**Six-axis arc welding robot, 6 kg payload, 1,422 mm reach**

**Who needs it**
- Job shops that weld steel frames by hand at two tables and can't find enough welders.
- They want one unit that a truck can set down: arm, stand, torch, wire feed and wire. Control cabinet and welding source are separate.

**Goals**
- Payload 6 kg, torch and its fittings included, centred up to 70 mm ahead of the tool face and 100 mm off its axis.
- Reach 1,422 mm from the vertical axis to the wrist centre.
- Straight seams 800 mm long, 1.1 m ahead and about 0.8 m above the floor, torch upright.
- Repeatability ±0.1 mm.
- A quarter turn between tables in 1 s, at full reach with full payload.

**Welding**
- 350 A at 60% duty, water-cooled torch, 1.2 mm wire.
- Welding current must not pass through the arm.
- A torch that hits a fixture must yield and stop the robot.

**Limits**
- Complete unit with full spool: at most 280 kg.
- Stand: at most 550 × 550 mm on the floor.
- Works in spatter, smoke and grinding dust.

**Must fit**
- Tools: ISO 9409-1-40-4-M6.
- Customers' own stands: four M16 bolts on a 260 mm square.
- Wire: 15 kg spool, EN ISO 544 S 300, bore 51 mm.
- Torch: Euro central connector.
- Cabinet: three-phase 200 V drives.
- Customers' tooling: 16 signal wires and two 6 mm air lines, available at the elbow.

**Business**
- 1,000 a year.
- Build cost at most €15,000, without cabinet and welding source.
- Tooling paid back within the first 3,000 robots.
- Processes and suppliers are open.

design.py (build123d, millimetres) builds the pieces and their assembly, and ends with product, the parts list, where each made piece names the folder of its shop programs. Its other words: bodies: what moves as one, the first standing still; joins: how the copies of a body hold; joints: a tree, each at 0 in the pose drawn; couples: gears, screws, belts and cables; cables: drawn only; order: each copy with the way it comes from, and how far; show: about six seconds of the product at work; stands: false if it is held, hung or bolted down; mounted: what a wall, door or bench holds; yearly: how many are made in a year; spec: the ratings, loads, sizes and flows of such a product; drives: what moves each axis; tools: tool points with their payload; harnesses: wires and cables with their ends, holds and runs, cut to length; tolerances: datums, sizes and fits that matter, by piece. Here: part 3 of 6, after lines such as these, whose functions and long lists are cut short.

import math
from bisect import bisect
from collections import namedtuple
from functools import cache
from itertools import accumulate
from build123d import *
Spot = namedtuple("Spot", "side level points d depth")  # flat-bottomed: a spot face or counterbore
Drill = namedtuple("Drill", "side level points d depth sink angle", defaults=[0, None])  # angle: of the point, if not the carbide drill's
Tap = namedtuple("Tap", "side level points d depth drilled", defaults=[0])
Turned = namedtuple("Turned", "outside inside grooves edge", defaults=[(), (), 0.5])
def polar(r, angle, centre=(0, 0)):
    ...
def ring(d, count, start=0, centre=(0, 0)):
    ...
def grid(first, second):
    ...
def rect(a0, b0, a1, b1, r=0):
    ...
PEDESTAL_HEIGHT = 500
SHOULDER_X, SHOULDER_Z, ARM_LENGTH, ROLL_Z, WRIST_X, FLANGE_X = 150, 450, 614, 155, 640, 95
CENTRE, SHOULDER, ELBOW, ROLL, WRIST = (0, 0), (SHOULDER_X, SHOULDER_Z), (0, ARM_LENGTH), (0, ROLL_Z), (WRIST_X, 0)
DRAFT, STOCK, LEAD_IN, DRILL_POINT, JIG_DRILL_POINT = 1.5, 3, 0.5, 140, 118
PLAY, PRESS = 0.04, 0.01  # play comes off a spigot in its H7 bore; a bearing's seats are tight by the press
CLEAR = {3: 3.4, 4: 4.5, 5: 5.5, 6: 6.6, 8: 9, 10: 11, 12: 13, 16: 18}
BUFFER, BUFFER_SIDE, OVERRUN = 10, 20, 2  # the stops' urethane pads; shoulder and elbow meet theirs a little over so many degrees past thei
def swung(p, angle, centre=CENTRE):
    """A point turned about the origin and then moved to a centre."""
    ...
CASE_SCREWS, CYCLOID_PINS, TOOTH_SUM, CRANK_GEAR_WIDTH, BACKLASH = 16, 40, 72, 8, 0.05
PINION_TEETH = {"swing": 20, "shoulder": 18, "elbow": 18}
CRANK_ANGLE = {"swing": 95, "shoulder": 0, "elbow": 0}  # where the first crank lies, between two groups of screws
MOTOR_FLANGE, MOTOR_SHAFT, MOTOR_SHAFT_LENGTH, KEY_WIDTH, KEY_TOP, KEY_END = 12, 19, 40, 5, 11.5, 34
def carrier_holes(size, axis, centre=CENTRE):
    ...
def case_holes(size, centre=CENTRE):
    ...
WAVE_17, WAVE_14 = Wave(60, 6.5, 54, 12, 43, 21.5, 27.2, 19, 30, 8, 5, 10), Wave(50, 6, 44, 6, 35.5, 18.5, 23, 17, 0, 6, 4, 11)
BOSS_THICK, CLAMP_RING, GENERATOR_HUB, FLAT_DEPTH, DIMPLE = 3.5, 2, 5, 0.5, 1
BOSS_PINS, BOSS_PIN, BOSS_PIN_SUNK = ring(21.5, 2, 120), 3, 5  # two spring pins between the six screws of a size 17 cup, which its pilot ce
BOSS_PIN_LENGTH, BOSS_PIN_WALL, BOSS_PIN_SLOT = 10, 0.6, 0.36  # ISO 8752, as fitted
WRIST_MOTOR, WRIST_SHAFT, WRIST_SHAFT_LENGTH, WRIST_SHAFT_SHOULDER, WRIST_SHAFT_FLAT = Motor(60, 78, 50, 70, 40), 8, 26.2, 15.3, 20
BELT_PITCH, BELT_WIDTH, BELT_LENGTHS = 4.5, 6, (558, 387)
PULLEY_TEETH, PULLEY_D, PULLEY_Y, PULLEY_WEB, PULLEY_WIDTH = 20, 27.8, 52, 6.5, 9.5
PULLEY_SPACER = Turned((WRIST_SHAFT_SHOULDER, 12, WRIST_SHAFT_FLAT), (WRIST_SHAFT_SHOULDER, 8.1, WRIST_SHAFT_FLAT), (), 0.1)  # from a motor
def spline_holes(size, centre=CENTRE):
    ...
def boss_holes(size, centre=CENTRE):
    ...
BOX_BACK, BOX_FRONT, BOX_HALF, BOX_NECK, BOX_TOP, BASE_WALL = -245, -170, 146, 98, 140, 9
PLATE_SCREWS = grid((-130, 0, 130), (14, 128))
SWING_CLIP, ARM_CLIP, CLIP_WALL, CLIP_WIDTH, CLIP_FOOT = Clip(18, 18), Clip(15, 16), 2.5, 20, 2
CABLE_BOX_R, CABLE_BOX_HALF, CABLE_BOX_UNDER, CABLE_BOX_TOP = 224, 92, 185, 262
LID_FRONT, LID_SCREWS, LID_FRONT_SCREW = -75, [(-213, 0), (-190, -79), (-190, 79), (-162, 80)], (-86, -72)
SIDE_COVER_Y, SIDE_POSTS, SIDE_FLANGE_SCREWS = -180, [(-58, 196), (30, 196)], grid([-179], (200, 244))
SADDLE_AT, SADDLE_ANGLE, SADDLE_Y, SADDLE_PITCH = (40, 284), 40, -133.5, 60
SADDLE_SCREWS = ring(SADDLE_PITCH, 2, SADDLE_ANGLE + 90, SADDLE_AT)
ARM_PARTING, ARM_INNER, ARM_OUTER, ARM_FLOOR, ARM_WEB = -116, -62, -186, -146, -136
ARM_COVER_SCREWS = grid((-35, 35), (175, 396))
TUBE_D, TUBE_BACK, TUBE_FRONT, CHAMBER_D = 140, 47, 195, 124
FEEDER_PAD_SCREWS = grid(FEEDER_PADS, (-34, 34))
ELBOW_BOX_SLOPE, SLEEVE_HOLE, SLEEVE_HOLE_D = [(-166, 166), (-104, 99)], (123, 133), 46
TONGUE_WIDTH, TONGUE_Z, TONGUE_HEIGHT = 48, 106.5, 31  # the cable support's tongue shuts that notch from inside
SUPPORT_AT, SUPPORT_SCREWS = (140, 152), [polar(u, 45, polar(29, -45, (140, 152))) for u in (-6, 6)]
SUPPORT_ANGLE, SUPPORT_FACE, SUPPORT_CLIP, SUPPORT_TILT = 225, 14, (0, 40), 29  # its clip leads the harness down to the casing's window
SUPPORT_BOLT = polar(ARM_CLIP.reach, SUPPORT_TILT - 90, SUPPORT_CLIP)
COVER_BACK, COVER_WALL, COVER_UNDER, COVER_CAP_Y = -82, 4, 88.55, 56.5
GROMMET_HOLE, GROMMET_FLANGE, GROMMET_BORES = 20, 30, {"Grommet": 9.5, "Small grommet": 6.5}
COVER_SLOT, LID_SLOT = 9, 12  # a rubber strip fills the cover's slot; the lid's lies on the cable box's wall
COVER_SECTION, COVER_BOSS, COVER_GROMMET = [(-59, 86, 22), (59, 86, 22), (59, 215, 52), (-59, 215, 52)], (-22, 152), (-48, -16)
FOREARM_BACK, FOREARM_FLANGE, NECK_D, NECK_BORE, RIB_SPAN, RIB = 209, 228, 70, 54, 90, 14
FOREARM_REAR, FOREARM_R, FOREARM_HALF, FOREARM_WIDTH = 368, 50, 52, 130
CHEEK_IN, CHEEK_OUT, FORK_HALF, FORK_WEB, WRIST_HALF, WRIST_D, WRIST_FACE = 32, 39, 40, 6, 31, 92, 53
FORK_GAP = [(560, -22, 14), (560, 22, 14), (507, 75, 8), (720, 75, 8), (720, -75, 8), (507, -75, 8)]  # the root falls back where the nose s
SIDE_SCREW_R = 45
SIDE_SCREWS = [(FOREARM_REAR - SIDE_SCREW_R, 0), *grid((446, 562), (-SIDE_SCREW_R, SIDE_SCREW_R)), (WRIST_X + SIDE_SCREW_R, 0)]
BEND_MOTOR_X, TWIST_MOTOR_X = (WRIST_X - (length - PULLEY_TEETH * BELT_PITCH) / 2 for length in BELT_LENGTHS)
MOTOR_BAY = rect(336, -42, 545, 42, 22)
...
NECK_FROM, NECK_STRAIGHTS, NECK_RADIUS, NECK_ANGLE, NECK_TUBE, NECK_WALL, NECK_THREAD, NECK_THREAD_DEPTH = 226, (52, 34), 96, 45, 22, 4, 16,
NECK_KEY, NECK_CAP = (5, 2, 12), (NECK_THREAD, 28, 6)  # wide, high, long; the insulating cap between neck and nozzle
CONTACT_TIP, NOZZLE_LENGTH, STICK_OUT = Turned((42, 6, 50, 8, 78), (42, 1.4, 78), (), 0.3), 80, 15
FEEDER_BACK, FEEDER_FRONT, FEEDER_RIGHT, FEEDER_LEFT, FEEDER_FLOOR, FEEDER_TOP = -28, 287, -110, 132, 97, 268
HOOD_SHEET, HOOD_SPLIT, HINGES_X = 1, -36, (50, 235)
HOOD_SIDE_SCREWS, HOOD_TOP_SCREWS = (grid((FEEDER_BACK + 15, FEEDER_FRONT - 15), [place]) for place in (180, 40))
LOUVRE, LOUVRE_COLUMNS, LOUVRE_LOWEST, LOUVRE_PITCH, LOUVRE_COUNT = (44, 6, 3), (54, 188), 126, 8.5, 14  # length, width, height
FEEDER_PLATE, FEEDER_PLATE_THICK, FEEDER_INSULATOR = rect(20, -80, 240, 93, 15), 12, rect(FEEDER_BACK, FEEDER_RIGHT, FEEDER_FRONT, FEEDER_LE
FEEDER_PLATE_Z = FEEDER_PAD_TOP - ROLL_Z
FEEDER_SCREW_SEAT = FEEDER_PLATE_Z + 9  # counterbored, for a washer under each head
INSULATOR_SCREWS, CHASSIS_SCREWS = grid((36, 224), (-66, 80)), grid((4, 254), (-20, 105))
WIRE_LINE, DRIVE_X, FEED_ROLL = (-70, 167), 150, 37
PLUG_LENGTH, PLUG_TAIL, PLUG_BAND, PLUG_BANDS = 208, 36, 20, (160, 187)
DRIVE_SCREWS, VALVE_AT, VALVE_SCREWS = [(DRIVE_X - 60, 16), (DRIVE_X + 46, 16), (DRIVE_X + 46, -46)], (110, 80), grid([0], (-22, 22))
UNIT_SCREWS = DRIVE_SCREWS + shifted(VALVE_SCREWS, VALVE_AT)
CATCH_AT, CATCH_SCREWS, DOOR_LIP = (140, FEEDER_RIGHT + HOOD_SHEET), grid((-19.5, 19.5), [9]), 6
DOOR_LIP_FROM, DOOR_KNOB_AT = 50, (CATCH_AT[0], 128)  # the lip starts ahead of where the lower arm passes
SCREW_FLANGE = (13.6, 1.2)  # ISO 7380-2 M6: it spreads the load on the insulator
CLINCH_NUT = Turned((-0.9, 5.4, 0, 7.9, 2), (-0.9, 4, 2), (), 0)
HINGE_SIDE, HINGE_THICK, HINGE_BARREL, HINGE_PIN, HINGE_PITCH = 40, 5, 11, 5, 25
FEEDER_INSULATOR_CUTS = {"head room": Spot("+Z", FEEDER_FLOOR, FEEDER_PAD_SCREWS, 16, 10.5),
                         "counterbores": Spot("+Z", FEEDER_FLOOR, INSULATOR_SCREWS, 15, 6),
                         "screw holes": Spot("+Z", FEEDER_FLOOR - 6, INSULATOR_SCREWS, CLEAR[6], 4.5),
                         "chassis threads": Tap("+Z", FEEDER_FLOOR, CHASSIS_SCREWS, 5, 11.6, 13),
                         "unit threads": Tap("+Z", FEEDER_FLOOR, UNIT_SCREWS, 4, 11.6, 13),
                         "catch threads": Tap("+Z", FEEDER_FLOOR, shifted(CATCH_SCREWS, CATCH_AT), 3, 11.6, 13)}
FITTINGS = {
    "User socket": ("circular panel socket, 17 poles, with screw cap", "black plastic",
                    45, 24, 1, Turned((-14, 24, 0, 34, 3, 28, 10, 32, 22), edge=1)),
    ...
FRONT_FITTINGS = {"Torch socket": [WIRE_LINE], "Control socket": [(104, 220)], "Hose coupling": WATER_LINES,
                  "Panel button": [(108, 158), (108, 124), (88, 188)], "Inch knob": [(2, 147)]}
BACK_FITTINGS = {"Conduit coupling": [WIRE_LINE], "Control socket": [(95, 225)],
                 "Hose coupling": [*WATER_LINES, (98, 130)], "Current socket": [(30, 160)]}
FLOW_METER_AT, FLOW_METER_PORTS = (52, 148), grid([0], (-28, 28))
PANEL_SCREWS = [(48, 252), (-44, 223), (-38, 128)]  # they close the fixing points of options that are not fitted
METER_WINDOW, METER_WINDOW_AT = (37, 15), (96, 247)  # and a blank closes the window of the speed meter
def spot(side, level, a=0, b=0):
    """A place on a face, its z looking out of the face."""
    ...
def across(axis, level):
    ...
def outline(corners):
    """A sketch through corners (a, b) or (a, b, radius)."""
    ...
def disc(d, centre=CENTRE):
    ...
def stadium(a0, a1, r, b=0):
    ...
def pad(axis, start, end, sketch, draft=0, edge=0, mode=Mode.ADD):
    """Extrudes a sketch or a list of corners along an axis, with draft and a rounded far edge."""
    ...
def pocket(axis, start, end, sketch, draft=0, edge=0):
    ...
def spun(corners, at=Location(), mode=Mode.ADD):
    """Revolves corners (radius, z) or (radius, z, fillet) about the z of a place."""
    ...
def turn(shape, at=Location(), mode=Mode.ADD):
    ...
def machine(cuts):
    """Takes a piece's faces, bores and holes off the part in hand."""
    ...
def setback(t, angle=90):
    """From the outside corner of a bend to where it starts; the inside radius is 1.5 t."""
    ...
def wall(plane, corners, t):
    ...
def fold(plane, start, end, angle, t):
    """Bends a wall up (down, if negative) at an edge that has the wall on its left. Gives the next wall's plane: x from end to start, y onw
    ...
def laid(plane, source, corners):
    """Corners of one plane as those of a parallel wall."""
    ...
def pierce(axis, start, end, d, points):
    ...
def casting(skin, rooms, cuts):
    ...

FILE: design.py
@cache
def forearm_skin():
    roll = spot("+X", 0)
    with BuildPart() as skin:
        for side in (-1, 1):
            pad("Y", 0, side * (FOREARM_HALF + 2), stadium(FOREARM_REAR, WRIST_X, FOREARM_R + 1.4), DRAFT)
        spun([(0, FOREARM_BACK - STOCK), (TUBE_D / 2, FOREARM_BACK - STOCK), (TUBE_D / 2, FOREARM_FLANGE, 3),
              (NECK_D / 2, FOREARM_FLANGE, 6), (NECK_D / 2, FOREARM_REAR), (0, FOREARM_REAR)], roll)
        for angle in range(0, 360, 90):
            pad("X", FOREARM_FLANGE - 2, FOREARM_REAR - 10,
                outline([(20, -RIB), (RIB_SPAN / 2, -RIB / 2, 4), (RIB_SPAN / 2, RIB / 2, 4), (20, RIB)]).rotate(Axis.Z, angle))
        for side, slots in ((-1, MOTOR_SLOTS["-Y"]), (1, MOTOR_SLOTS["+Y"])):
            with BuildPart(mode=Mode.SUBTRACT):  # the belt's recess, less the bosses that stand in it
                pad("Y", side * (FOREARM_HALF + 2), side * CHEEK_OUT, stadium(FOREARM_REAR, WRIST_X, SIDE_SCREW_R), 2)
                pocket("Y", side * CHEEK_IN, side * (FORK_HALF + FORK_WEB), Pos(-1.5 * FORK_WEB, 0) * outline(FORK_GAP), 2)
                pad("Y", side * FOREARM_HALF, side * (CHEEK_OUT + 2), disc(HOUSING_FLANGE - 4, WRIST), 2)
                for centre in SIDE_SCREWS:
                    pocket("Y", side * CHEEK_IN, side * (FOREARM_HALF + 3), disc(9.6, centre), 1.1)
                for x, z in slots:
                    pocket("Y", side * CHEEK_IN, side * (CHEEK_OUT + WASHER_PAD), stadium(x - BELT_TRAVEL / 2, x + BELT_TRAVEL / 2, 7.5, z), 2)
    return skin.part


@cache
def forearm_rooms():
    """The neck's bore with the motor bay and its two windows, and the gap of the fork."""
    with BuildPart() as rooms:
        pad("X", FOREARM_BACK - 45, MOTOR_BAY[0][0] + 12, disc(NECK_BORE))
        for side, x in ((1, BEND_MOTOR_X), (-1, TWIST_MOTOR_X)):
            pad("Y", 0, side * CHEEK_IN, MOTOR_BAY, DRAFT)
            pocket("Y", side * CHEEK_OUT, side * (CHEEK_IN - 2), rect(x - 30, -30, x + 30, 30, 8))
            pad("Y", side * 24, side * 75, MOTOR_WINDOWS[side], 1.1)
            pad("Y", 0, side * FORK_HALF, FORK_GAP, DRAFT, 4)
            pocket("Y", side * FORK_HALF, side * (CHEEK_IN - STOCK), disc(2 * FOREARM_R - 2, WRIST), DRAFT)
        pocket("Y", -CHEEK_OUT, NECK_TIE_Y, centred((24, 18), NECK_TIE, 3), DRAFT)
    return rooms.part


def make_forearm():
    return casting(forearm_skin(), forearm_rooms(), FOREARM_CUTS)


@cache
def wrist_skin():
    with BuildPart() as skin:
        for side in (-1, 1):
            pad("Y", 0, side * (WRIST_HALF + 2), disc(WRIST_D), DRAFT)
            pad("Y", 0, side * (WRIST_HALF + 2), rect(0, -NOSE_SIDE / 2 - 0.5, WRIST_FACE + STOCK, NOSE_SIDE / 2 + 0.5, 2), DRAFT)
        for side in (-1, 1):
            pocket("Y", side * (WRIST_HALF + 2), side * 23, disc(64), 3, 3)
        pocket("Y", -24, -1, disc(28), 3, 4)
    return skin.part

def make_wrist_body():
    return casting(wrist_skin(), None, WRIST_CUTS)


# ======== Turned, milled and hobbed pieces of the joints

def turned(shape, cuts=None):
    with BuildPart() as piece:
        turn(shape)
        if cuts:
            machine(cuts)
    return piece.part


def flank(module, teeth):
    """One involute flank of a tooth that stands on +x, from root to tip."""
    pitch, pressure = module * teeth / 2, math.radians(20)
    base, root, involute = pitch * math.cos(pressure), pitch - 1.25 * module, lambda a: math.tan(a) - a
    half = lambda r: math.degrees((math.pi * module / 2 - BACKLASH) / (2 * pitch) + involute(pressure) - involute(math.acos(min(1, base / r))))
    low = max(base, root + 0.1 * module)
    return [polar(r, -half(r)) for r in (root, low, (low + pitch + module) / 2, pitch + module)]


@cache
def gear_outline(module, teeth):
    rising, edges = flank(module, teeth), []
    for k in range(teeth):
        a, b, c, d, e, f, g, h = (Vector(p).rotate(Axis.Z, 360 * k / teeth) for p in rising + [(x, -y) for x, y in rising[::-1]])
        edges += [Edge.make_line(a, b), Edge.make_three_point_arc(b, c, d), Edge.make_line(d, e), Edge.make_three_point_arc(e, f, g),
                  Edge.make_line(g, h), Edge.make_line(h, a.rotate(Axis.Z, 360 / teeth))]
    return Face(Wire(edges))


def input_gear(axis):
    with BuildPart() as gear:
        turn(INPUT_GEARS[axis])
        with BuildSketch(across("Z", GEAR_END[axis])):
            Circle(MOTOR_SHAFT)
            add(gear_outline(GEAR_SIZE[axis].module, PINION_TEETH[axis]), mode=Mode.SUBTRACT)
        extrude(amount=-GEAR_WIDTH, mode=Mode.SUBTRACT)
        pocket("Z", GEAR_HUB_FROM, KEY_END, rect(0, -KEY_WIDTH / 2, KEY_TOP + 0.2, KEY_WIDTH / 2))
    return gear.part


def make_swing_input_gear():
    return input_gear("swing")


def make_shoulder_input_gear():
    return input_gear("shoulder")


def make_elbow_input_gear():
    return input_gear("elbow")


def make_roll_motor_flange():
    return turned(MOTOR_FLANGE_TURNED, MOTOR_FLANGE_CUTS)


def make_roll_shaft():
    return turned(ROLL_SHAFT, ROLL_SHAFT_CUTS)


def make_roll_hub():
    return turned(ROLL_HUB, ROLL_HUB_CUTS)


def make_roll_retainer():
    return turned(RETAINER, RETAINER_CUTS)


def make_bend_housing():
    return turned(BEND_HOUSING, BEND_HOUSING_CUTS)


def make_bend_cap():
    return turned(BEND_CAP, {**BEND_CAP_RECESS, **BEND_CAP_CUTS})


def make_bend_shaft():
    return turned(BEND_SHAFT, BEND_SHAFT_CUTS)


def make_cross_housing():
    return turned(CROSS_HOUSING, CROSS_HOUSING_CUTS)


def make_cross_shaft():
    return turned(CROSS_SHAFT, CROSS_SHAFT_CUTS)


def make_twist_cap():
    return turned(TWIST_CAP, TWIST_CAP_CUTS)


def make_twist_shaft():
    return turned(TWIST_SHAFT, TWIST_SHAFT_CUTS)


def make_output_shaft():
    return turned(OUTPUT_SHAFT, OUTPUT_SHAFT_CUTS)


def make_tool_flange():
    return turned(TOOL_FLANGE, TOOL_FLANGE_CUTS)


def make_wrist_nose():
    with BuildPart() as nose:
        pad("Z", WRIST_FACE, NOSE_FRONT, NOSE_OUTLINE)
        pad("Z", WRIST_FACE, NOSE_SPIGOT_FROM, disc(NOSE_SPIGOT - PLAY))
        machine(NOSE_CUTS)
    return nose.part


def bearing_cover_blank():
    with BuildPart() as blank:
        pad("Z", NOSE_COVER_BACK, NOSE_COVER_FRONT, NOSE_OUTLINE)
        pierce("Z", NOSE_COVER_BACK, NOSE_COVER_FRONT, TOOL_SPIGOT - 1, [CENTRE])
    return blank.part


def make_bearing_cover():
    with BuildPart() as cover:
        add(bearing_cover_blank())
        machine(BEARING_COVER_CUTS)
    return cover.part


def make_pulley_spacer():
    return turned(PULLEY_SPACER)


# ======== Bought drives

@cache
def make_cycloid_case(size):
    r, waist = size.carrier / 2 + 0.03, size.carrier / 2 - 4
    with BuildPart() as case:
        turn(Turned((8, size.spigot - PLAY, size.flange_from, size.flange, size.flange_to, size.spigot - PLAY, size.length),
                    (8, 2 * r, size.flange_from, 2 * waist, size.flange_to, 2 * r, size.length - 2, 2 * waist, size.length)))
        spun(rect(size.spigot / 2 - 1.6, size.flange_to + 5.5, size.spigot, size.flange_to + 8.5), mode=Mode.SUBTRACT)
        machine({"screw holes": Spot("+Z", size.flange_to, case_holes(size), CLEAR[size.case_screw], size.flange_to - size.flange_from)})
    return case.part


def crank_places(axis):
    return ring(GEAR_SIZE[axis].module * TOOTH_SUM, 3, CRANK_ANGLE["shoulder"])


@cache
def make_cycloid_carrier(size):
    """The carrier on its two main bearings; the two lobed discs between them stay undrawn."""
    with BuildPart() as carrier:
        turn(Turned((0, size.carrier - PLAY, size.flange_from - 0.03, size.carrier - 9, size.flange_to + 0.03,
                     size.carrier - PLAY, size.length - 2.03, size.carrier - 9, size.length),
                    (0, 24, size.length)))
        spun(rect(size.face_ring / 2 - 0.5, 0, size.face_ring / 2 + 2.5, 1.6), mode=Mode.SUBTRACT)
        machine({"threads": Spot("-Z", 0, carrier_holes(size, "shoulder"), size.carrier_screw, 17),
                 "crank bearings": Spot("+Z", size.length, ring(size.module * TOOTH_SUM, 3), 20, size.length)})
    return carrier.part


def make_crank(axis):
    size = GEAR_SIZE[axis]
    with BuildPart() as crank:
        turn(Turned((2, 20 - PLAY, size.length, 12, size.length + 2)))
        pad("Z", size.length + 1, size.length + 1 + CRANK_GEAR_WIDTH, gear_outline(size.module, TOOTH_SUM - PINION_TEETH[axis]))
    return crank.part


def rotor_steps(motor, shaft, gap=0.0):
    """Code disc, brake disc, rear bearing land, magnet drum and front bearing land, from the back; with a gap, the room for them."""
    d, z = motor.frame, lambda part: round(-part * motor.length)
    journal = shaft + 0.1 * gap
    return (z(0.93) - gap, 0.4 * d + gap, z(0.9) + gap, journal, z(0.7) - gap, 0.6 * d + gap,
            z(0.66) + gap, journal, z(0.54) - gap, 0.45 * d + gap, z(0.16) + gap, journal)


@cache
def make_servo_case(motor):
    half, body, back = motor.frame / 2, motor.frame / 2 - 2, 32 - motor.length
    with BuildPart() as case:
        pad("Z", 0, -MOTOR_FLANGE, rect(-half, -half, half, half, 0.17 * motor.frame))
        pad("Z", -MOTOR_FLANGE, back, [(*polar(body / math.cos(math.pi / 8), 22.5 + 45 * k), 6) for k in range(8)], 0, 3)
        with BuildSketch(across("Z", back + 8)):  # cooling grooves round the brake
            with PolarLocations(body, 8):
                with GridLocations(0, 8, 1, 5):
                    Rectangle(6, 4)
        extrude(amount=0.2 * motor.length, mode=Mode.SUBTRACT)
        pad("Z", back, -motor.length, disc(motor.cap), 3, 5)
        pad("X", 10 - body, -half - 14, rect(-32, back + 2, 32, back + 44, 5), 0, 3)
        turn(Turned((-1, motor.spigot - PLAY, 5)))
        machine({"screw holes": Spot("+Z", 0, ring(motor.circle, 4, 45), CLEAR[8], MOTOR_FLANGE),
                 "power socket": Spot("-X", -half - 14, [servo_socket(motor, 1)[1:]], 21.5, 11),
                 "encoder socket": Spot("-X", -half - 14, [servo_socket(motor, -1)[1:]], 15.5, 10)})
        for side, circle, pins in ((1, 7, 6), (-1, 5, 8)):  # contact pins
            with BuildSketch(across("X", -half - 13)):
                with Locations(*ring(circle, pins, 0, servo_socket(motor, side)[1:])):
                    Circle(circle / 10)
            extrude(amount=11)
        turn(Turned((*rotor_steps(motor, MOTOR_SHAFT + 1, 0.5), 6), edge=0), mode=Mode.SUBTRACT)
    return case.part


def servo_socket(motor, side):
    return -motor.frame / 2 - 14, 16 * side, 55 - motor.length


def make_servo_rotor(motor):
    with BuildPart() as rotor:
        turn(Turned((*rotor_steps(motor, MOTOR_SHAFT + 1), 7, MOTOR_SHAFT - 0.02, MOTOR_SHAFT_LENGTH)))
        pad("X", 5, KEY_TOP, Rot(0, 0, 90) * stadium(GEAR_HUB_FROM + 4, KEY_END - 4, KEY_WIDTH / 2 - 0.01))
        pocket("Z", MOTOR_SHAFT_LENGTH, MOTOR_SHAFT_LENGTH - 13, disc(5))
    return rotor.part


def make_wrist_motor_case():
    motor, half = WRIST_MOTOR, WRIST_MOTOR.frame / 2
    with BuildPart() as case:
        pad("Z", 0, -9, rect(-half, -half, half, half, 7))
        pad("Z", -9, 22 - motor.length, [(*polar(32, 22.5 + 45 * k), 3) for k in range(8)], 0, 2)
        pad("Z", 22 - motor.length, -motor.length, rect(-motor.cap / 2, -motor.cap / 2, motor.cap / 2, motor.cap / 2, 5), 0, 3)
        turn(Turned((-1, motor.spigot - PLAY, 2.5)))
        machine({"threads": Spot("+Z", 0, ring(motor.circle, 2, 45), 4, 9), "screw holes": Spot("+Z", 0, ring(motor.circle, 2, -45), CLEAR[4], 9)})
        for side, wide in ((1, 10.6), (-1, 13.6)):
            x, y, z = wrist_socket(side)
            pocket("X", x, x + 6.5, centred((wide, 7.6), (y, z)))
        turn(Turned((*rotor_steps(motor, WRIST_SHAFT + 2, 0.5), 3), edge=0), mode=Mode.SUBTRACT)
    return case.part


def wrist_socket(side):
    return -WRIST_MOTOR.cap / 2, 8 * side, 12 - WRIST_MOTOR.length


def flatted(d):
    with BuildSketch() as sketch:
        Circle(d / 2)
        with Locations((d - FLAT_DEPTH, 0)):
            Rectangle(d, d, mode=Mode.SUBTRACT)
    return sketch.sketch


def make_wrist_motor_rotor():
    with BuildPart() as rotor:
        turn(Turned((*rotor_steps(WRIST_MOTOR, WRIST_SHAFT + 2), WRIST_SHAFT_SHOULDER, WRIST_SHAFT, WRIST_SHAFT_FLAT - 1), edge=0.3))
        pad("Z", WRIST_SHAFT_FLAT - 1, WRIST_SHAFT_LENGTH, flatted(WRIST_SHAFT))
        pocket("Z", WRIST_SHAFT_LENGTH, WRIST_SHAFT_LENGTH - 9, disc(4))
    return rotor.part


def make_circular_spline(size):
    return turned(Turned((0, size.spline - 0.02, size.width), (0, size.cup + 0.2, size.width), (), 0.3),
                  {"screw holes": Spot("+Z", size.width, spline_holes(size), 3.5, size.width)})


def make_flexspline(size):
    r, boss, low = size.cup / 2, size.boss / 2 - 0.01, -size.depth
    with BuildPart() as cup:
        spun([(size.boss_bore / 2, low), (boss, low), (boss, low + 1.8), (r - 0.2, low + 1.8, 2),
              (r - 0.2, -0.5), (r, 0), (r, size.width - 0.2), (r - 0.8, size.width - 0.2),
              (r - 0.8, low + 2.4, 1.4), (boss, low + 2.4), (boss, low + BOSS_THICK + CLAMP_RING), (size.boss_bore / 2, low + BOSS_THICK + CLAMP_RING)])
        machine({"screw holes": Spot("-Z", low, boss_holes(size), CLEAR[size.boss_screw], BOSS_THICK + CLAMP_RING)})
        if size == WAVE_17:
            machine({"dowel holes": Spot("-Z", low, [(a, -b) for a, b in BOSS_PINS], BOSS_PIN, BOSS_THICK + CLAMP_RING)})
    return cup.part


def make_wave_generator(size):
    with BuildPart() as generator:
        turn(Turned((-GENERATOR_HUB, size.bore + 10, 0, size.cup - 1.8, size.width - 0.3), (-GENERATOR_HUB, size.bore, size.width - 0.3), (), 0.2))
        spun(rect(size.cup / 2 - 5, size.width - 1.5, size.cup / 2 - 2.5, size.width), mode=Mode.SUBTRACT)  # between the races of its thin bearing
        pocket("X", 0, size.bore + 6, disc(3, (0, -GENERATOR_HUB / 2)))
    return generator.part


def make_pulley():
    rim, low = PULLEY_D + 4, PULLEY_WIDTH - BELT_WIDTH - 1.3
    with BuildPart() as pulley:
        turn(Turned((0, 10.5, low - 0.7, rim, low, PULLEY_D, PULLEY_WIDTH - 0.7, rim, PULLEY_WIDTH), (0, 0, PULLEY_WEB, 12, PULLEY_WIDTH), (), 0))
        with BuildSketch(across("Z", low)):
            with PolarLocations(PULLEY_D / 2, PULLEY_TEETH):
                Circle(1.3)
        extrude(amount=BELT_WIDTH + 0.6, mode=Mode.SUBTRACT)
        pocket("Z", 0, PULLEY_WEB, flatted(WRIST_SHAFT + 0.03))
    return pulley.part


def make_belt(motor_x):
    with BuildPart() as belt:
        for r, mode in ((PULLEY_D / 2 + 1.2, Mode.ADD), (PULLEY_D / 2, Mode.SUBTRACT)):
            pad("Z", PULLEY_WIDTH - 1 - BELT_WIDTH, PULLEY_WIDTH - 1, stadium(motor_x, WRIST_X, r), mode=mode)
    return belt.part


def make_mitre_gear():
    """Its cone's apex is the origin; the teeth are laid out on the back cone."""
    r, slant = MITRE_MODULE * MITRE_TEETH / 2, math.sqrt(0.5)
    cone = r / slant
    rising, small, root = flank(MITRE_MODULE, MITRE_TEETH / slant), 1 - MITRE_FACE / cone, 1.2 * MITRE_MODULE * slant
    heel = [Vector(r + (x - cone) * slant, y, r - (x - cone) * slant) for x, y in rising + [(x, -y) for x, y in rising[::-1]]]
    tooth = Solid.make_loft([Wire.make_polygon([p * k for p in heel]) for k in (0.995, small + 0.005)], True)
    with BuildPart() as gear:
        spun([(0, MITRE_FRONT), (small * (r - root), MITRE_FRONT), (r - root, r + root),
              (8, 2 * r - 8), (8, MITRE_BACK - SHIM), (0, MITRE_BACK - SHIM)])
        with PolarLocations(0, MITRE_TEETH):
            add(tooth)
        pocket("Z", MITRE_FRONT, MITRE_BACK, flatted(WRIST_SHAFT + 0.03))
        pocket("Z", MITRE_BACK - 3.5, MITRE_BACK, disc(WRIST_SHAFT + 0.03))
    return gear.part


# ======== Standard parts

SCREW_HEADS = {3: (5.5, 2.5), 4: (7, 3), 5: (8.5, 4), 6: (10, 5), 8: (13, 6), 10: (16, 8), 12: (18, 10), 16: (24, 14)}  # ISO 4762: head, key


def hexagon(flats):
    return [polar(flats / math.sqrt(3), 60 * k) for k in range(6)]


# Screws are drawn without the chamfer at their point
def make_screw(d, length):
    head, key = SCREW_HEADS[d]
    with BuildPart() as screw:
        spun([(0, -length), (d / 2, -length), (d / 2, 0), (head / 2, 0), (head / 2, 0.9 * d), (head / 2 - 0.1 * d, d), (0, d)])
        pocket("Z", d, 0.45 * d, hexagon(key))
    return screw.part


def make_button_screw(d, length):
    with BuildPart() as screw:
        spun([(0, -length), (d / 2, -length), (d / 2, 0), (0.95 * d, 0), (0.95 * d, 0.1 * d), (0.62 * d, 0.55 * d, 0.4 * d), (0, 0.55 * d)])
        pocket("Z", 0.55 * d, 0.2 * d, hexagon(0.5 * d + 0.5))
    return screw.part


def make_flange_screw(d, length):
    with BuildPart() as screw:
        add(make_button_screw(d, length))
        turn(Turned((0, *SCREW_FLANGE), edge=0))
    return screw.part


def make_countersunk_screw(d, length):
    with BuildPart() as screw:
        spun([(0, -length), (d / 2, -length), (d / 2, -0.62 * d), (1.12 * d, 0), (0, 0)])
        pocket("Z", 0, -0.4 * d, hexagon(0.5 * d + 0.5))
    return screw.part


def make_set_screw(d, length):
    with BuildPart() as screw:
        turn(Turned((-length, d, 0), edge=0.1 * d))
        pocket("Z", 0, -0.4 * length, hexagon(round(d) / 2))
    return screw.part


def make_ring(bore, outside, width, edge=0.0):
    return turned(Turned((0, outside, width), (0, bore, width) if bore else (), (), edge))


def make_nut(d, flats, height):
    with BuildPart() as nut:
        pad("Z", 0, height, hexagon(flats))
        pocket("Z", 0, height, disc(d))
    return nut.part


def make_lock_nut(d, flats, height, collar):
    with BuildPart() as nut:
        add(make_nut(d, flats, height))
        turn(Turned((height - 1, 0.94 * flats, collar), (height - 1, d, collar), (), 0.1 * d))
    return nut.part


def make_inner_ring(bore, outside, width):
    return make_ring(bore, bore + 0.33 * (outside - bore), width, 0.2)


def make_outer_ring(bore, outside, width):
    """With the rolling elements and their seals, which stand back from the faces."""
    land, seal = bore + 0.7 * (outside - bore), bore + 0.33 * (outside - bore) + 0.06
    return turned(Turned((0, outside, width), (0, land, 0.4, seal, width - 0.4, land, width), (), 0.2))


def make_grooved_ring(size, ball, outer):
    """The balls run in the inner ring's groove, and so carry the preload to the ring that slides. They are drawn as one ring"""
    bore, outside, width = size
    with BuildPart() as race:
        add((make_outer_ring if outer else make_inner_ring)(*size))
        with Locations((0, 0, width / 2)):
            Torus((bore + outside) / 4, ball / 2 + (0 if outer else 0.03), mode=Mode.ADD if outer else Mode.SUBTRACT)
    return race.part


def make_lip_seal(shaft, outside, width):
    r, out, t = shaft / 2, outside / 2 + 0.1, min(1.5, width / 4)  # the rubber case is oversize
    with BuildPart() as seal:
        spun([(r + 1, 0), (out, 0), (out, width), (out - t, width), (out - t, t),
              (r + 1 + t, t), (r + 1 + t, width - 1), (r + 1, width - 1), (r, width - 2), (r, width - 3)])
    return seal.part


def make_o_ring(bore, cord=2):
    with BuildPart() as seal:
        Torus((bore + cord) / 2, cord / 2)
    return seal.part


def make_wave_spring(bore, outside, thick, free):
    """Three waves, at its free height."""
    with BuildPart() as wave:
        for angle in range(0, 121, 10):
            rise = (free - thick) * math.sin(math.radians(1.5 * angle)) ** 2
            with BuildSketch(Plane.XZ.rotated((0, 0, angle))):
                add(outline(rect(bore / 2, rise, outside / 2, rise + thick)))
        loft()
    with BuildPart() as spring:
        with PolarLocations(0, 3):
            add(wave.part)
    return spring.part


def make_bearing_nut():
    with BuildPart() as nut:
        turn(BEARING_NUT)
        with BuildSketch():
            with PolarLocations(BEARING_NUT.outside[3] / 2, 4):
                Rectangle(4, 4)
        extrude(amount=BEARING_NUT.outside[-1], mode=Mode.SUBTRACT)
    return nut.part


def make_circlip(bore, groove, thick, proud=1.8, gap=6):
    with BuildPart() as clip:
        turn(Turned((0, groove - 0.04, thick), (0, bore - 2 * proud, thick), (), 0))
        pocket("Z", 0, thick, rect(0, -gap / 2, groove, gap / 2))
    return clip.part


def make_spring_pin():
    with BuildPart() as pin:
        turn(Turned((0, BOSS_PIN, BOSS_PIN_LENGTH), (), (), BOSS_PIN_WALL / 2))
        pocket("Z", 0, BOSS_PIN_LENGTH, disc(BOSS_PIN - 2 * BOSS_PIN_WALL))
        pocket("Z", 0, BOSS_PIN_LENGTH, rect(-BOSS_PIN_SLOT / 2, 0, BOSS_PIN_SLOT / 2, BOSS_PIN))
    return pin.part


# ======== Pedestal, covers and cable fittings

def make_pedestal_top():
    with BuildPart() as plate:
        pad("Z", -PEDESTAL_PLATE, 0, centred((PEDESTAL_TOP, PEDESTAL_TOP), r=16))
        pierce("Z", -PEDESTAL_PLATE, 0, 60, [CENTRE])  # vents the column
        machine(PEDESTAL_TOP_CUTS)
    return plate.part


def make_pedestal_column():
    with BuildPart() as column:
        for t, mode in ((0, Mode.ADD), (COLUMN_WALL, Mode.SUBTRACT)):
            pad("Z", PEDESTAL_PLATE - PEDESTAL_HEIGHT, -PEDESTAL_PLATE, centred((COLUMN - 2 * t, COLUMN - 2 * t), r=COLUMN_CORNER - t), mode=mode)
    return column.part


def make_pedestal_foot():
    with BuildPart() as plate:
        pad("Z", 0, PEDESTAL_PLATE, centred((FLOOR_PLATE, FLOOR_PLATE), r=20))
        pierce("Z", 0, PEDESTAL_PLATE, 22, ring(ANCHOR_PITCH * math.sqrt(2), 4, 45))
    return plate.part


def make_pedestal_gusset():
    with BuildPart() as gusset:
        pad("Y", -GUSSET_THICK / 2, GUSSET_THICK / 2, GUSSET)
    return gusset.part


def make_connector_plate():
    front, back = BOX_BACK, BOX_BACK - CONNECTOR_PLATE_THICK
    with BuildPart() as plate:
        pad("X", front, back, CONNECTOR_PLATE)
        for window in (BATTERY_WINDOW, *(centred((pitch - 13, 33), at, 2) for at, pitch in MAIN_SOCKETS.values())):
            pocket("X", front, back, window)
        for d, points in ((CLEAR[5], PLATE_SCREWS), (24.5, [BASE_USER_SOCKET]), (22.5, AIR_INLETS)):
            pierce("X", front, back, d, points)
        machine({**connector_plate_threads(), **PLATE_EARTH_CUTS})
    return plate.part


def connector_plate_threads():
    back = BOX_BACK - CONNECTOR_PLATE_THICK
    return {"socket threads": Tap("-X", back, [*(p for at, pitch in MAIN_SOCKETS.values() for p in shifted(socket_screws(pitch), at)), *BATTERY_PLATE_SCREWS],
                                  4, CONNECTOR_PLATE_THICK + 2),
            "earth thread": Tap("-X", back, [EARTH_STUD], 5, CONNECTOR_PLATE_THICK + 2)}


def make_battery_plate():
    front = BOX_BACK - CONNECTOR_PLATE_THICK
    with BuildPart() as plate:
        pad("X", front, front - BATTERY_PLATE_THICK, BATTERY_PLATE)
        pierce("X", front, front - BATTERY_PLATE_THICK, CLEAR[4], BATTERY_PLATE_SCREWS)
        pierce("X", front, front - BATTERY_PLATE_THICK, CLEAR[3], shifted(BOARD_HOLES, BOARD_AT) + shifted(BATTERY_SCREWS, BATTERY_AT))
    return plate.part


def make_battery_board():
    with BuildPart() as board:
        pad("Z", 0, BOARD_THICK, centred(BOARD))
        pierce("Z", 0, BOARD_THICK, 3.2, BOARD_HOLES)
    return board.part


def make_battery():
    with BuildPart() as cell:
        turn(Turned((-CELL_LENGTH / 2, CELL_D, CELL_LENGTH / 2)), spot("+X", 0, 0, CELL_Z))
    return cell.part


def make_battery_clip():
    with BuildPart() as clip:
        pad("X", -18, 18, rect(-8.5, 0, 8.5, CELL_Z + 2.5, 0.5))
        pocket("X", -18, 18, disc(CELL_D, (0, CELL_Z)))
        pierce("Z", 0, 6.8, 3, BATTERY_SCREWS)
    return clip.part


def make_main_socket(name):
    pitch = MAIN_SOCKETS[name][1]
    with BuildPart() as socket:
        pad("Z", 0, 4, centred((pitch + 10, 43), r=4))
        pad("Z", 4, 28, centred((pitch - 10, 40), r=5))
        pocket("Z", 28, 10, centred((pitch - 18, 32), r=3))
        pad("Z", 0, -12, centred((pitch - 19, 30), r=2))  # the insert with its contacts
        for side in (-1, 1):
            pad("X", side * (pitch / 2 - 5.5), side * (pitch / 2 - 1.5), disc(7, (0, 18)))  # pegs of the locking lever
        pierce("Z", 0, 4, CLEAR[4], socket_screws(pitch))
    return socket.part


def make_stop_block():
    with BuildPart() as block:
        pad("Z", *STOP_BLOCK_Z, centred(STOP_BLOCK, (STOP_BLOCK_X, 0)))
        machine(STOP_BLOCK_CUTS)
    return block.part

def make_stop_pad():
    with BuildPart() as cushion:
        pad("Z", 0, BUFFER, centred((BUFFER_SIDE, BUFFER_SIDE), r=2))
    return cushion.part


def make_turret_lid():
    with BuildPart() as lid:
        with BuildSketch(across("Z", CABLE_BOX_TOP)):
            Circle(CABLE_BOX_R)
            add(outline(rect(-CABLE_BOX_R - 1, -CABLE_BOX_HALF, LID_FRONT - 1, CABLE_BOX_HALF, 4)), mode=Mode.INTERSECT)
            add(outline(LID_WING))
            Circle(LID_MOTOR_R, mode=Mode.SUBTRACT)
            add(stadium(-CABLE_BOX_R, LID_GROMMET[0], LID_SLOT / 2, LID_GROMMET[1]), mode=Mode.SUBTRACT)
        extrude(amount=LID_THICK)
        for d, points in ((CLEAR[5], [*LID_SCREWS, LID_FRONT_SCREW]), (GROMMET_HOLE, [LID_GROMMET]),
                          (CLEAR[4], SOCKET_BOX_SCREWS + WING_SCREWS), (18, [SOCKET_BOX_WAY])):
            pierce("Z", CABLE_BOX_TOP, LID_TOP, d, points)
    return lid.part


def make_socket_box():
    (wide, long, high), t, floor = SOCKET_BOX, SOCKET_BOX_WALL, LID_TOP
    with BuildPart() as box:
        pad("Z", floor, floor + high, centred(SOCKET_BOX, SOCKET_BOX_AT, 4), 0, 2)
        pocket("Z", floor + 2 * t, floor + high - t, centred((wide - 2 * t, long - 4 * t), SOCKET_BOX_AT, 2))
        machine({"threads": Spot("-Z", floor, SOCKET_BOX_SCREWS, 4, 2 * t), "cable way": Spot("-Z", floor, [SOCKET_BOX_WAY], 16, 2 * t),
                 "socket thread": Spot("-Y", SOCKET_BOX_FACE[1], [SOCKET_BOX_FACE[::2]], 24, 2 * t)})
    return box.part


def make_turret_side_cover():
    face, (rear, low), peak, (_, high) = across("Y", SIDE_COVER_Y), SIDE_COVER_FACE[0], *SIDE_COVER_FACE[-2:]
    tall, slope = CABLE_BOX_TOP - 1 - low, (Vector(peak) - Vector(rear, high)).normalized()
    top, start, end = CABLE_BOX_TOP - setback(SHEET) - low, 12, SIDE_COVER_RUN - 6  # where the shelf under the lid's wing is bent in
    with BuildPart() as cover:
        wall(face, SIDE_COVER_FACE, SHEET)
        slant = fold(face, (rear, low + tall), (rear, low), -SIDE_COVER_SLANT, SHEET)
        wall(slant, [(0, 0), (tall, 0), (tall, start - SHEET), (top, start - SHEET), (top, end + SHEET), (tall, end + SHEET),
                     (tall, SIDE_COVER_RUN), (0, SIDE_COVER_RUN)], SHEET)
        shelf = fold(slant, (top, start), (top, end), -90, SHEET)
        wall(shelf, [(0, 0), (end - start, 0), *laid(shelf, across("Z", CABLE_BOX_TOP), SIDE_COVER_SHELF)], SHEET)
        pierce("Z", CABLE_BOX_TOP, CABLE_BOX_TOP - SHEET, CLINCH_NUT.outside[1], WING_SCREWS)
        back = fold(slant, (tall, SIDE_COVER_RUN), (0, SIDE_COVER_RUN), SIDE_COVER_SLANT - 90, SHEET)
        deep = -CABLE_BOX_HALF - setback(SHEET) - back.origin.Y
        wall(back, rect(0, 0, tall, deep), SHEET)
        wall(fold(back, (tall, deep), (0, deep), 90, SHEET), [(0, 0), (tall, 0), (tall, SIDE_COVER_FLANGE, 4), (0, SIDE_COVER_FLANGE, 4)], SHEET)
        pierce("Y", -CABLE_BOX_HALF, -CABLE_BOX_HALF - SHEET, CLEAR[5], SIDE_FLANGE_SCREWS)
        roof = fold(face, Vector(peak) - slope * 4, Vector(peak) - slope * 100, -90, SHEET)
        wall(roof, [(0, 0), (96, 0), (96, SIDE_COVER_ROOF, 5), (0, SIDE_COVER_ROOF, 5)], SHEET)
        pierce("Y", SIDE_COVER_Y, SIDE_COVER_Y - SHEET, CLEAR[5], SIDE_POSTS + SADDLE_SCREWS)
        pierce("Y", SIDE_COVER_Y, SIDE_COVER_Y - SHEET, SIDE_PLUG_HOLE, [SIDE_PLUG_AT])
    return cover.part


def make_arm_cover():
    with BuildPart() as cover:
        pad("Y", ARM_OUTER, ARM_OUTER - SHEET, rect(-ARM_COVER_HALF, ARM_COVER[0], ARM_COVER_HALF, ARM_COVER[1], 4))
        pierce("Y", ARM_OUTER, ARM_OUTER - SHEET, 2 * ARM_COVER_NOTCH, [(0, ARM_COVER[0] + 4), (0, ARM_COVER[1] - 4)])
        pierce("Y", ARM_OUTER, ARM_OUTER - SHEET, CLEAR[5], ARM_COVER_SCREWS)
    return cover.part


def make_cable_saddle():
    t, half = SADDLE_THICK, SADDLE_WIDTH / 2
    crown, top = across("Z", SADDLE_BORE), SADDLE_BORE / 2 + t - setback(t)
    with BuildPart() as saddle:
        wall(crown, rect(-half, -top, half, top), t)
        for side in (-1, 1):
            leg, drop = fold(crown, (side * half, side * top), (-side * half, side * top), -90, t), SADDLE_BORE + t - 2 * setback(t)
            wall(leg, rect(0, 0, SADDLE_WIDTH, drop), t)
            wall(fold(leg, (SADDLE_WIDTH, drop), (0, drop), 90, t), [(0, 0), (SADDLE_WIDTH, 0), (SADDLE_WIDTH, 15, 3), (0, 15, 3)], t)
        pierce("Z", 0, t, CLEAR[5], ring(SADDLE_PITCH, 2, 90))
    return saddle.part


def make_cover_standoff():
    with BuildPart() as standoff:
        pad("Z", 0, COVER_STANDOFF, hexagon(8))
        pad("Z", 0, -STANDOFF_THREAD, disc(5))
        pocket("Z", COVER_STANDOFF, COVER_STANDOFF - STANDOFF_THREAD, disc(5))
    return standoff.part


def make_saddle_insert():
    """At its free height; a lip at each end keeps it in the saddle."""
    half, edge = SADDLE_BORE / 2, SADDLE_WIDTH / 2
    with BuildPart() as insert:
        pad("X", -edge, edge, rect(-half, -SADDLE_SQUEEZE, half, SADDLE_BORE, 3))
        for side in (-1, 1):
            pad("X", side * edge, side * (edge + 3), rect(-half - SADDLE_THICK, -SADDLE_SQUEEZE, half + SADDLE_THICK, SADDLE_BORE + SADDLE_THICK, 3))
        pocket("X", -SADDLE_WIDTH, SADDLE_WIDTH, disc(ARM_CLIP.bore, (0, half)))
    return insert.part


def make_harness_clip(size):
    """x runs along the harness; the screw stands on -y."""
    r, half = size.bore / 2 + CLIP_WALL, CLIP_WIDTH / 2
    with BuildPart() as clip:
        pad("X", -half, half, disc(2 * r, (0, r)))
        pad("Z", 0, CLIP_FOOT, [(-7.5, -size.reach - 5.5, 5), (7.5, -size.reach - 5.5, 5), (7.5, 0), (-7.5, 0)])
        pocket("X", -half, half, disc(size.bore, (0, r)))
        pierce("Z", 0, CLIP_FOOT, CLEAR[6], [(0, -size.reach)])
    return clip.part


def make_cable_support():
    """A bracket on the casing's side; x runs along the harness, which is clipped to its upright."""
    root, high = SUPPORT_FACE + setback(SHEET), TONGUE_HEIGHT - setback(SHEET)
    front, rear, heel = (swung((SLEEVE_HOLE[0] + k * TONGUE_WIDTH / 2 - SUPPORT_AT[0], TONGUE_Z + setback(SHEET) + up - SUPPORT_AT[1]), -SUPPORT_ANGLE)
                         for k, up in ((1, 0), (-1, 0), (-1, 10)))
    with BuildPart() as support:
        wall(Plane.XY, [(-12, root), (17, root), (20, root + 4), (*heel, 3), rear, front, (-12, 36, 3)], SHEET)
        wall(fold(Plane.XY, (-12, root), (17, root), 90, SHEET), [(0, 0), (29, 0), (29, 31, 4), (10, 42, 4), (0, 23, 4)], SHEET)
        wall(fold(Plane.XY, rear, front, 90, SHEET), [(0, 0), (TONGUE_WIDTH, 0), (TONGUE_WIDTH, high, 3), (0, high, 3)], SHEET)
        pierce("Z", 0, SHEET, CLEAR[4], grid((-6, 6), [29]))
        pierce("Y", SUPPORT_FACE, SUPPORT_FACE + SHEET, CLEAR[6], [SUPPORT_BOLT])
    return support.part


def make_grommet(name):
    """Split at one side; the cut is not drawn"""
    under = -COVER_WALL - 2
    return turned(Turned((under, GROMMET_HOLE + 4, -COVER_WALL, GROMMET_HOLE, 0, GROMMET_FLANGE, 2), (under, GROMMET_BORES[name], 2)))


def make_slot_strip():
    """An H section, from the grommet's flange to the motor cover's rim."""
    start, end = GROMMET_FLANGE / 2, TUBE_BACK - COVER_GROMMET[0] - 0.5
    with BuildPart() as strip:
        pad("X", start, end, centred((COVER_SLOT + 4, COVER_WALL + 3), (0, COVER_WALL / 2), 1))
        for side in (-1, 1):
            pocket("X", start, end, rect(side * COVER_SLOT / 2, 0, side * COVER_SLOT, COVER_WALL))
    return strip.part


@cache
def forearm_cover_bodies():
    """The outside of a side cover, and the room under it."""
    high, t, bodies = FOREARM_WIDTH / 2 - FOREARM_HALF, SIDE_COVER_WALL, []
    for profile in ([(0, 0), (FOREARM_R, 0), (FOREARM_R - 0.15, SIDE_COVER_RIM, 1.5), (42.5, SIDE_COVER_RIM, 1.5), (34, high, 6), (0, high)],
                    [(0, -1), (40, -1), (39.6, 3, 2), (32.8, high - t, 4), (0, high - t)]):
        with BuildPart() as body:
            with BuildSketch(across("X", FOREARM_REAR)) as whole:
                add(outline(profile))
                mirror(about=Plane.YZ)
            extrude(whole.sketch, WRIST_X - FOREARM_REAR, dir=(1, 0, 0))
            for x, sense in ((FOREARM_REAR, 1), (WRIST_X, -1)):
                revolve(across("X", x) * outline(profile), Axis((x, 0, 0), (0, 0, sense)), 180)
        bodies.append(body.part)
    return bodies


def make_forearm_cover():
    return casting(*forearm_cover_bodies(), FOREARM_COVER_CUTS)


def make_tie_mount():
    with BuildPart() as mount:
        pad("Z", 0, MOUNT_HEIGHT, centred((22, 14), r=2))
        pocket("Z", 0, MOUNT_HEIGHT, disc(4))
        pocket("Y", -7, 7, centred((5, 2), (MOUNT_SLOT, 3.5)))
    return mount.part


# ======== Welding equipment

def make_insulating_flange():
    return turned(INSULATING_FLANGE, INSULATING_FLANGE_CUTS)


def make_collision_sensor():
    return turned(Turned((INSULATOR_FRONT - 3, TOOL_RECESS - PLAY, INSULATOR_FRONT, SENSOR_D, 22,
                          SENSOR_D - 1.2, 46, SENSOR_D, SENSOR_FRONT, SENSOR_STEM - PLAY, SENSOR_END)),
                  {"counterbores": Spot("+Z", SENSOR_FRONT, SENSOR_SCREWS, 9.5, 10),
                   "screw holes": Spot("+Z", SENSOR_FRONT, SENSOR_SCREWS, CLEAR[5], 40),
                   "threads": Spot("+Z", SENSOR_END, BRACKET_SCREWS, 5, 11)})


def make_sensor_boot():
    r, z = SENSOR_STEM / 2 - 1, SENSOR_FRONT  # stretched over the stem
    with BuildPart() as boot:
        spun([(r, z), (34, z), (35, z + 10, 4), (27, z + 13, 2), (29, z + 21, 3), (22, z + 26), (r, z + 26)])
    return boot.part


def make_torch_bracket():
    with BuildPart() as bracket:
        pad("Y", -BRACKET_HALF, BRACKET_HALF, BRACKET_PROFILE)
        machine(BRACKET_CUTS)
    return bracket.part


def make_torch_clamp():
    with BuildPart() as cap:
        pad("X", *CLAMP_X, CLAMP_PROFILE)
        machine(CLAMP_CUTS)
    return cap.part


def make_torch_body():
    r, (back, front) = TORCH_SEAT / 2, CLAMP_X
    with BuildPart() as body:
        spun([(0, 62), (20, 62, 2), (22, 92), (28, 108, 12), (30, 150, 40), (27, back - 0.5, 3),
              (r, back - 0.5), (r, front + 0.5), (25, front + 0.5, 2), (24, 228), (18, 249),
              (19, 250), (19, 256, 2), (NECK_TUBE / 2, 256), (NECK_TUBE / 2, NECK_FROM), (0, NECK_FROM)])
        with BuildSketch(across("Z", front + 3)):  # flutes of the neck's collet nut
            with PolarLocations(26, 12):
                Circle(3.5)
        extrude(amount=34, mode=Mode.SUBTRACT)
        pad("Y", 10, 36, rect(-13, 96, 13, 140, 8), 6, 3)
        pad("X", 10, 29, disc(9, (8, 104)), 0, 2)  # wire inch button
        pocket("Z", NECK_FROM, 256, rect(-NECK_KEY[0] / 2, 0, NECK_KEY[0] / 2, NECK_TUBE / 2 + NECK_KEY[1] + 0.2))
        pocket("Y", -r, 5 - r, disc(6, TORCH_DOWEL[::-1]))
    return body.part


def neck_end():
    """Where the bent neck ends, its z along the wire."""
    a, b = polar(NECK_RADIUS, 90 - NECK_ANGLE, (NECK_FROM + NECK_STRAIGHTS[0], TORCH_Z - NECK_RADIUS))
    x, z = polar(NECK_STRAIGHTS[1], -NECK_ANGLE, (a, b))
    return Pos(x, 0, z) * Rot(0, 90 + NECK_ANGLE, 0)


def make_torch_neck():
    """The current tube, its insulation and the water ways lie inside a dead outer tube, and stay undrawn."""
    wide, high, long = NECK_KEY
    with BuildPart() as neck:
        with BuildLine(Plane.XZ):
            lead = Line((NECK_FROM, TORCH_Z), (NECK_FROM + NECK_STRAIGHTS[0], TORCH_Z))
            bend = TangentArc(lead @ 1, polar(NECK_RADIUS, 90 - NECK_ANGLE, (NECK_FROM + NECK_STRAIGHTS[0], TORCH_Z - NECK_RADIUS)), tangent=(1, 0))
            Line(bend @ 1, bend @ 1 + (bend % 1) * NECK_STRAIGHTS[1])
        with BuildSketch(across("X", NECK_FROM)):
            with Locations((0, TORCH_Z)):
                Circle(NECK_TUBE / 2)
                Circle(NECK_TUBE / 2 - NECK_WALL, mode=Mode.SUBTRACT)
        sweep()
        pad("X", NECK_FROM, NECK_FROM + long, centred((wide - 0.02, 2 * high), (0, TORCH_Z + NECK_TUBE / 2)))
        spun(rect(0, -NECK_THREAD_DEPTH, NECK_THREAD / 2, 0), neck_end(), Mode.SUBTRACT)
    return neck.part


def make_gas_nozzle():
    with BuildPart() as nozzle:
        spun([(10, 6), (13, 6), (13, 16), (14.5, 17), (14.5, 22), (13.5, 23), (13.5, 52, 30),
              (9.5, NOZZLE_LENGTH), (8, NOZZLE_LENGTH), (11, 52), (11, 20), (10, 20)])
    return nozzle.part


def make_fitting(name):
    return turned(FITTINGS[name][5])


def make_torch_plug():
    with BuildPart() as plug:
        spun([(0, -4), (15, -4), (15, 14), (26, 14, 2), (26, 40, 2), (22, 42), (22, 62), (28, 70, 6),
              (28, 120, 20), (PLUG_TAIL / 2, 150), (PLUG_TAIL / 2, PLUG_LENGTH), (0, PLUG_LENGTH)])
    return plug.part


def make_feeder_plate():
    with BuildPart() as plate:
        pad("Z", FEEDER_PLATE_Z, FEEDER_PLATE_Z + FEEDER_PLATE_THICK, FEEDER_PLATE)
        pocket("Z", FEEDER_PLATE_Z, FEEDER_FLOOR, rect(164, -58, 210, 70, 10))  # window and holes keep the plate clear of the feeder's screws
        pierce("Z", FEEDER_PLATE_Z, FEEDER_FLOOR, 20, [p for p in UNIT_SCREWS if p[0] < DRIVE_X and p[1] < VALVE_AT[1]])
        machine(feeder_plate_cuts())
    return plate.part


def feeder_plate_cuts():
    top = FEEDER_PLATE_Z + FEEDER_PLATE_THICK
    return {"counterbores": Spot("+Z", top, FEEDER_PAD_SCREWS, 18, top - FEEDER_SCREW_SEAT),
            "screw holes": Drill("+Z", top, FEEDER_PAD_SCREWS, CLEAR[8], 13), "insulator threads": Tap("+Z", top, INSULATOR_SCREWS, 6, 14)}


def make_feeder_insulator():
    with BuildPart() as plate:
        pad("Z", FEEDER_PLATE_Z + FEEDER_PLATE_THICK, FEEDER_FLOOR, FEEDER_INSULATOR)
        machine(FEEDER_INSULATOR_CUTS)
    return plate.part


def make_feeder_chassis():
    t, back = SHEET, setback(SHEET)
    right, left, x0, x1 = FEEDER_RIGHT + HOOD_SHEET + back, FEEDER_LEFT - HOOD_SHEET - back, FEEDER_BACK + back, FEEDER_FRONT - back
    floor, wide, tall = across("Z", FEEDER_FLOOR), left - right, FEEDER_TOP - HOOD_SHEET - FEEDER_FLOOR - 2 * back
    with BuildPart() as chassis:
        wall(floor, rect(x0, right, x1, left), t)
        wall(floor, rect(CATCH_AT[0] - 30, CATCH_AT[1] + 1, CATCH_AT[0] + 30, 0, 3), t)
        for edge in (((x1, right), (x1, left)), ((x0, left), (x0, right))):
            panel = fold(floor, *edge, 90, t)
            wall(panel, rect(0, 0, wide, tall), t)
            for start, end in (((wide, 45), (wide, tall - 45)), ((wide - 30, tall), (30, tall)), ((0, tall - 45), (0, 45))):
                length = math.dist(start, end)
                wall(fold(panel, start, end, 90, t), [(0, 0), (length, 0), (length, 18, 4), (0, 18, 4)], t)
        machine({**{f"{name} {side}": Spot(side, level, points, FITTINGS[name][3] + 0.5, t)
                    for side, level, fittings in (("+X", FEEDER_FRONT, FRONT_FITTINGS), ("-X", FEEDER_BACK, BACK_FITTINGS))
                    for name, points in fittings.items()},
                 "flow meter": Spot("+X", FEEDER_FRONT, shifted(FLOW_METER_PORTS, FLOW_METER_AT), 12.5, t),
                 "panel screws": Spot("+X", FEEDER_FRONT, PANEL_SCREWS, CLINCH_NUT.outside[1], t),
                 "floor screws": Spot("-Z", FEEDER_FLOOR, CHASSIS_SCREWS, CLEAR[5], t),
                 "unit screws": Spot("-Z", FEEDER_FLOOR, UNIT_SCREWS, CLEAR[4], t),
                 "catch screws": Spot("-Z", FEEDER_FLOOR, shifted(CATCH_SCREWS, CATCH_AT), CLEAR[3], t),
                 "left tabs": Spot("+Y", FEEDER_LEFT - HOOD_SHEET, HOOD_SIDE_SCREWS, CLINCH_NUT.outside[1], t),
                 "top tabs": Spot("+Z", FEEDER_TOP - HOOD_SHEET, HOOD_TOP_SCREWS, CLINCH_NUT.outside[1], t)})
        pocket("X", FEEDER_FRONT, FEEDER_FRONT - t, centred(METER_WINDOW, METER_WINDOW_AT, 1))
    return chassis.part


def make_panel_blank():
    wide, high = METER_WINDOW
    with BuildPart() as blank:
        pad("Z", 0, 2.5, centred((wide + 4, high + 4), r=2), 0, 0.8)
        pad("Z", 0, -SHEET, centred((wide - 0.2, high - 0.2), r=2))
        pad("Z", -SHEET, -SHEET - 3, centred((wide + 1, high + 1), r=2.5), 15)
        pocket("Z", 0, -SHEET - 3, centred((wide - 2.6, high - 2.6), r=1))
        pocket("Z", 2.5, 1.5, centred((wide - 2, high - 2), r=1))
    return blank.part


def hinge_screws(side):
    return [(x + k * HINGE_PITCH / 2, HOOD_SPLIT + side * HINGE_PITCH / 2) for x in HINGES_X for k in (-1, 1)]


def make_feeder_hood():
    t, (long, wide, high) = HOOD_SHEET, LOUVRE
    top, edge, length = across("Z", FEEDER_TOP - t), FEEDER_LEFT - setback(t), FEEDER_FRONT - FEEDER_BACK
    with BuildPart() as louvre:  # open downward; the sheet is pushed out to the same shape
        pad("X", -long / 2, long / 2, [(FEEDER_LEFT, -wide / 2), (FEEDER_LEFT + high, -wide / 2), (FEEDER_LEFT, wide / 2)])
        pad("Z", -wide, wide, [(-long / 2, FEEDER_LEFT), (long / 2, FEEDER_LEFT), (0, FEEDER_LEFT + long / 2)], mode=Mode.INTERSECT)
    places = [Pos(x, 0, LOUVRE_LOWEST + LOUVRE_PITCH * k) for x in LOUVRE_COLUMNS for k in range(LOUVRE_COUNT)]
    with BuildPart() as hood:
        wall(top, rect(FEEDER_BACK, HOOD_SPLIT + 1, FEEDER_FRONT, edge), t)
        wall(fold(top, (FEEDER_FRONT, edge), (FEEDER_BACK, edge), -90, t), rect(0, 0, length, FEEDER_TOP - setback(t) - FEEDER_FLOOR - 0.5), t)
        add([place * louvre.part for place in places])
        add([Pos(0, -t, 0) * place * louvre.part for place in places], mode=Mode.SUBTRACT)
        machine({"side screws": Spot("+Y", FEEDER_LEFT, HOOD_SIDE_SCREWS, CLEAR[4], t),
                 "top screws": Spot("+Z", FEEDER_TOP, HOOD_TOP_SCREWS + hinge_screws(1), CLEAR[4], t)})
    return hood.part


def make_feeder_door():
    t = HOOD_SHEET
    top, edge = across("Z", FEEDER_TOP - t), FEEDER_RIGHT + setback(t)
    length, drop = FEEDER_FRONT - FEEDER_BACK, FEEDER_TOP - 2 * setback(t) - FEEDER_FLOOR - 1.5
    with BuildPart() as door:
        wall(top, rect(FEEDER_BACK, edge, FEEDER_FRONT, HOOD_SPLIT - 1), t)
        side = fold(top, (FEEDER_BACK, edge), (FEEDER_FRONT, edge), -90, t)
        wall(side, rect(0, 0, length, drop), t)
        lip = FEEDER_FRONT - DOOR_LIP_FROM
        wall(fold(side, (lip, drop), (0, drop), 90, t), [(0, 0), (lip, 0), (lip, DOOR_LIP, 4), (0, DOOR_LIP, 4)], t)
        pierce("Y", FEEDER_RIGHT, FEEDER_RIGHT + t, CLEAR[4], [DOOR_KNOB_AT])
        pierce("Z", FEEDER_TOP, FEEDER_TOP - t, CLEAR[4], hinge_screws(-1))
    return door.part


def make_hinge_leaf(side):
    """The fixed leaf (1) with two knuckles and the pin, or the moving leaf (-1) with the middle knuckle."""
    half, r = HINGE_SIDE / 2, HINGE_BARREL / 2
    with BuildPart() as leaf:
        pad("Z", 0, HINGE_THICK, rect(-half, side * (r + 0.5), half, side * half, 2))
        for x0, x1 in ((-half, -8), (8, half)) if side > 0 else ((-7.95, 7.95),):
            pad("X", x0, x1, disc(HINGE_BARREL - 0.2, (0, r)))
            pad("X", x0, x1, rect(side * 2, 0, side * (r + 2.5), HINGE_THICK))
        pad("X", -8, 8, disc(HINGE_PIN, (0, r)), mode=Mode.ADD if side > 0 else Mode.SUBTRACT)
        machine({"screw holes": Drill("+Z", HINGE_THICK, grid((-HINGE_PITCH / 2, HINGE_PITCH / 2), [side * HINGE_PITCH / 2]),
                                      4.3, HINGE_THICK, 8.96)})
    return leaf.part


def make_magnetic_catch():
    """The poles stand on y = 0, against the steel door."""
    with BuildPart() as catch:
        pad("Z", 0, 3, rect(-25, 0.8, 25, 15, 2))
        pad("Z", 0, 14, rect(-13.5, 0.8, 13.5, 15))
        for z in (2, 10.8):
            pad("Y", 0, 1, rect(-11, z, 11, z + 1.2))
        for x, _ in CATCH_SCREWS:
            pocket("Z", 0, 3, centred((3.5, 6), (x, 7.9), 1.7))
    return catch.part
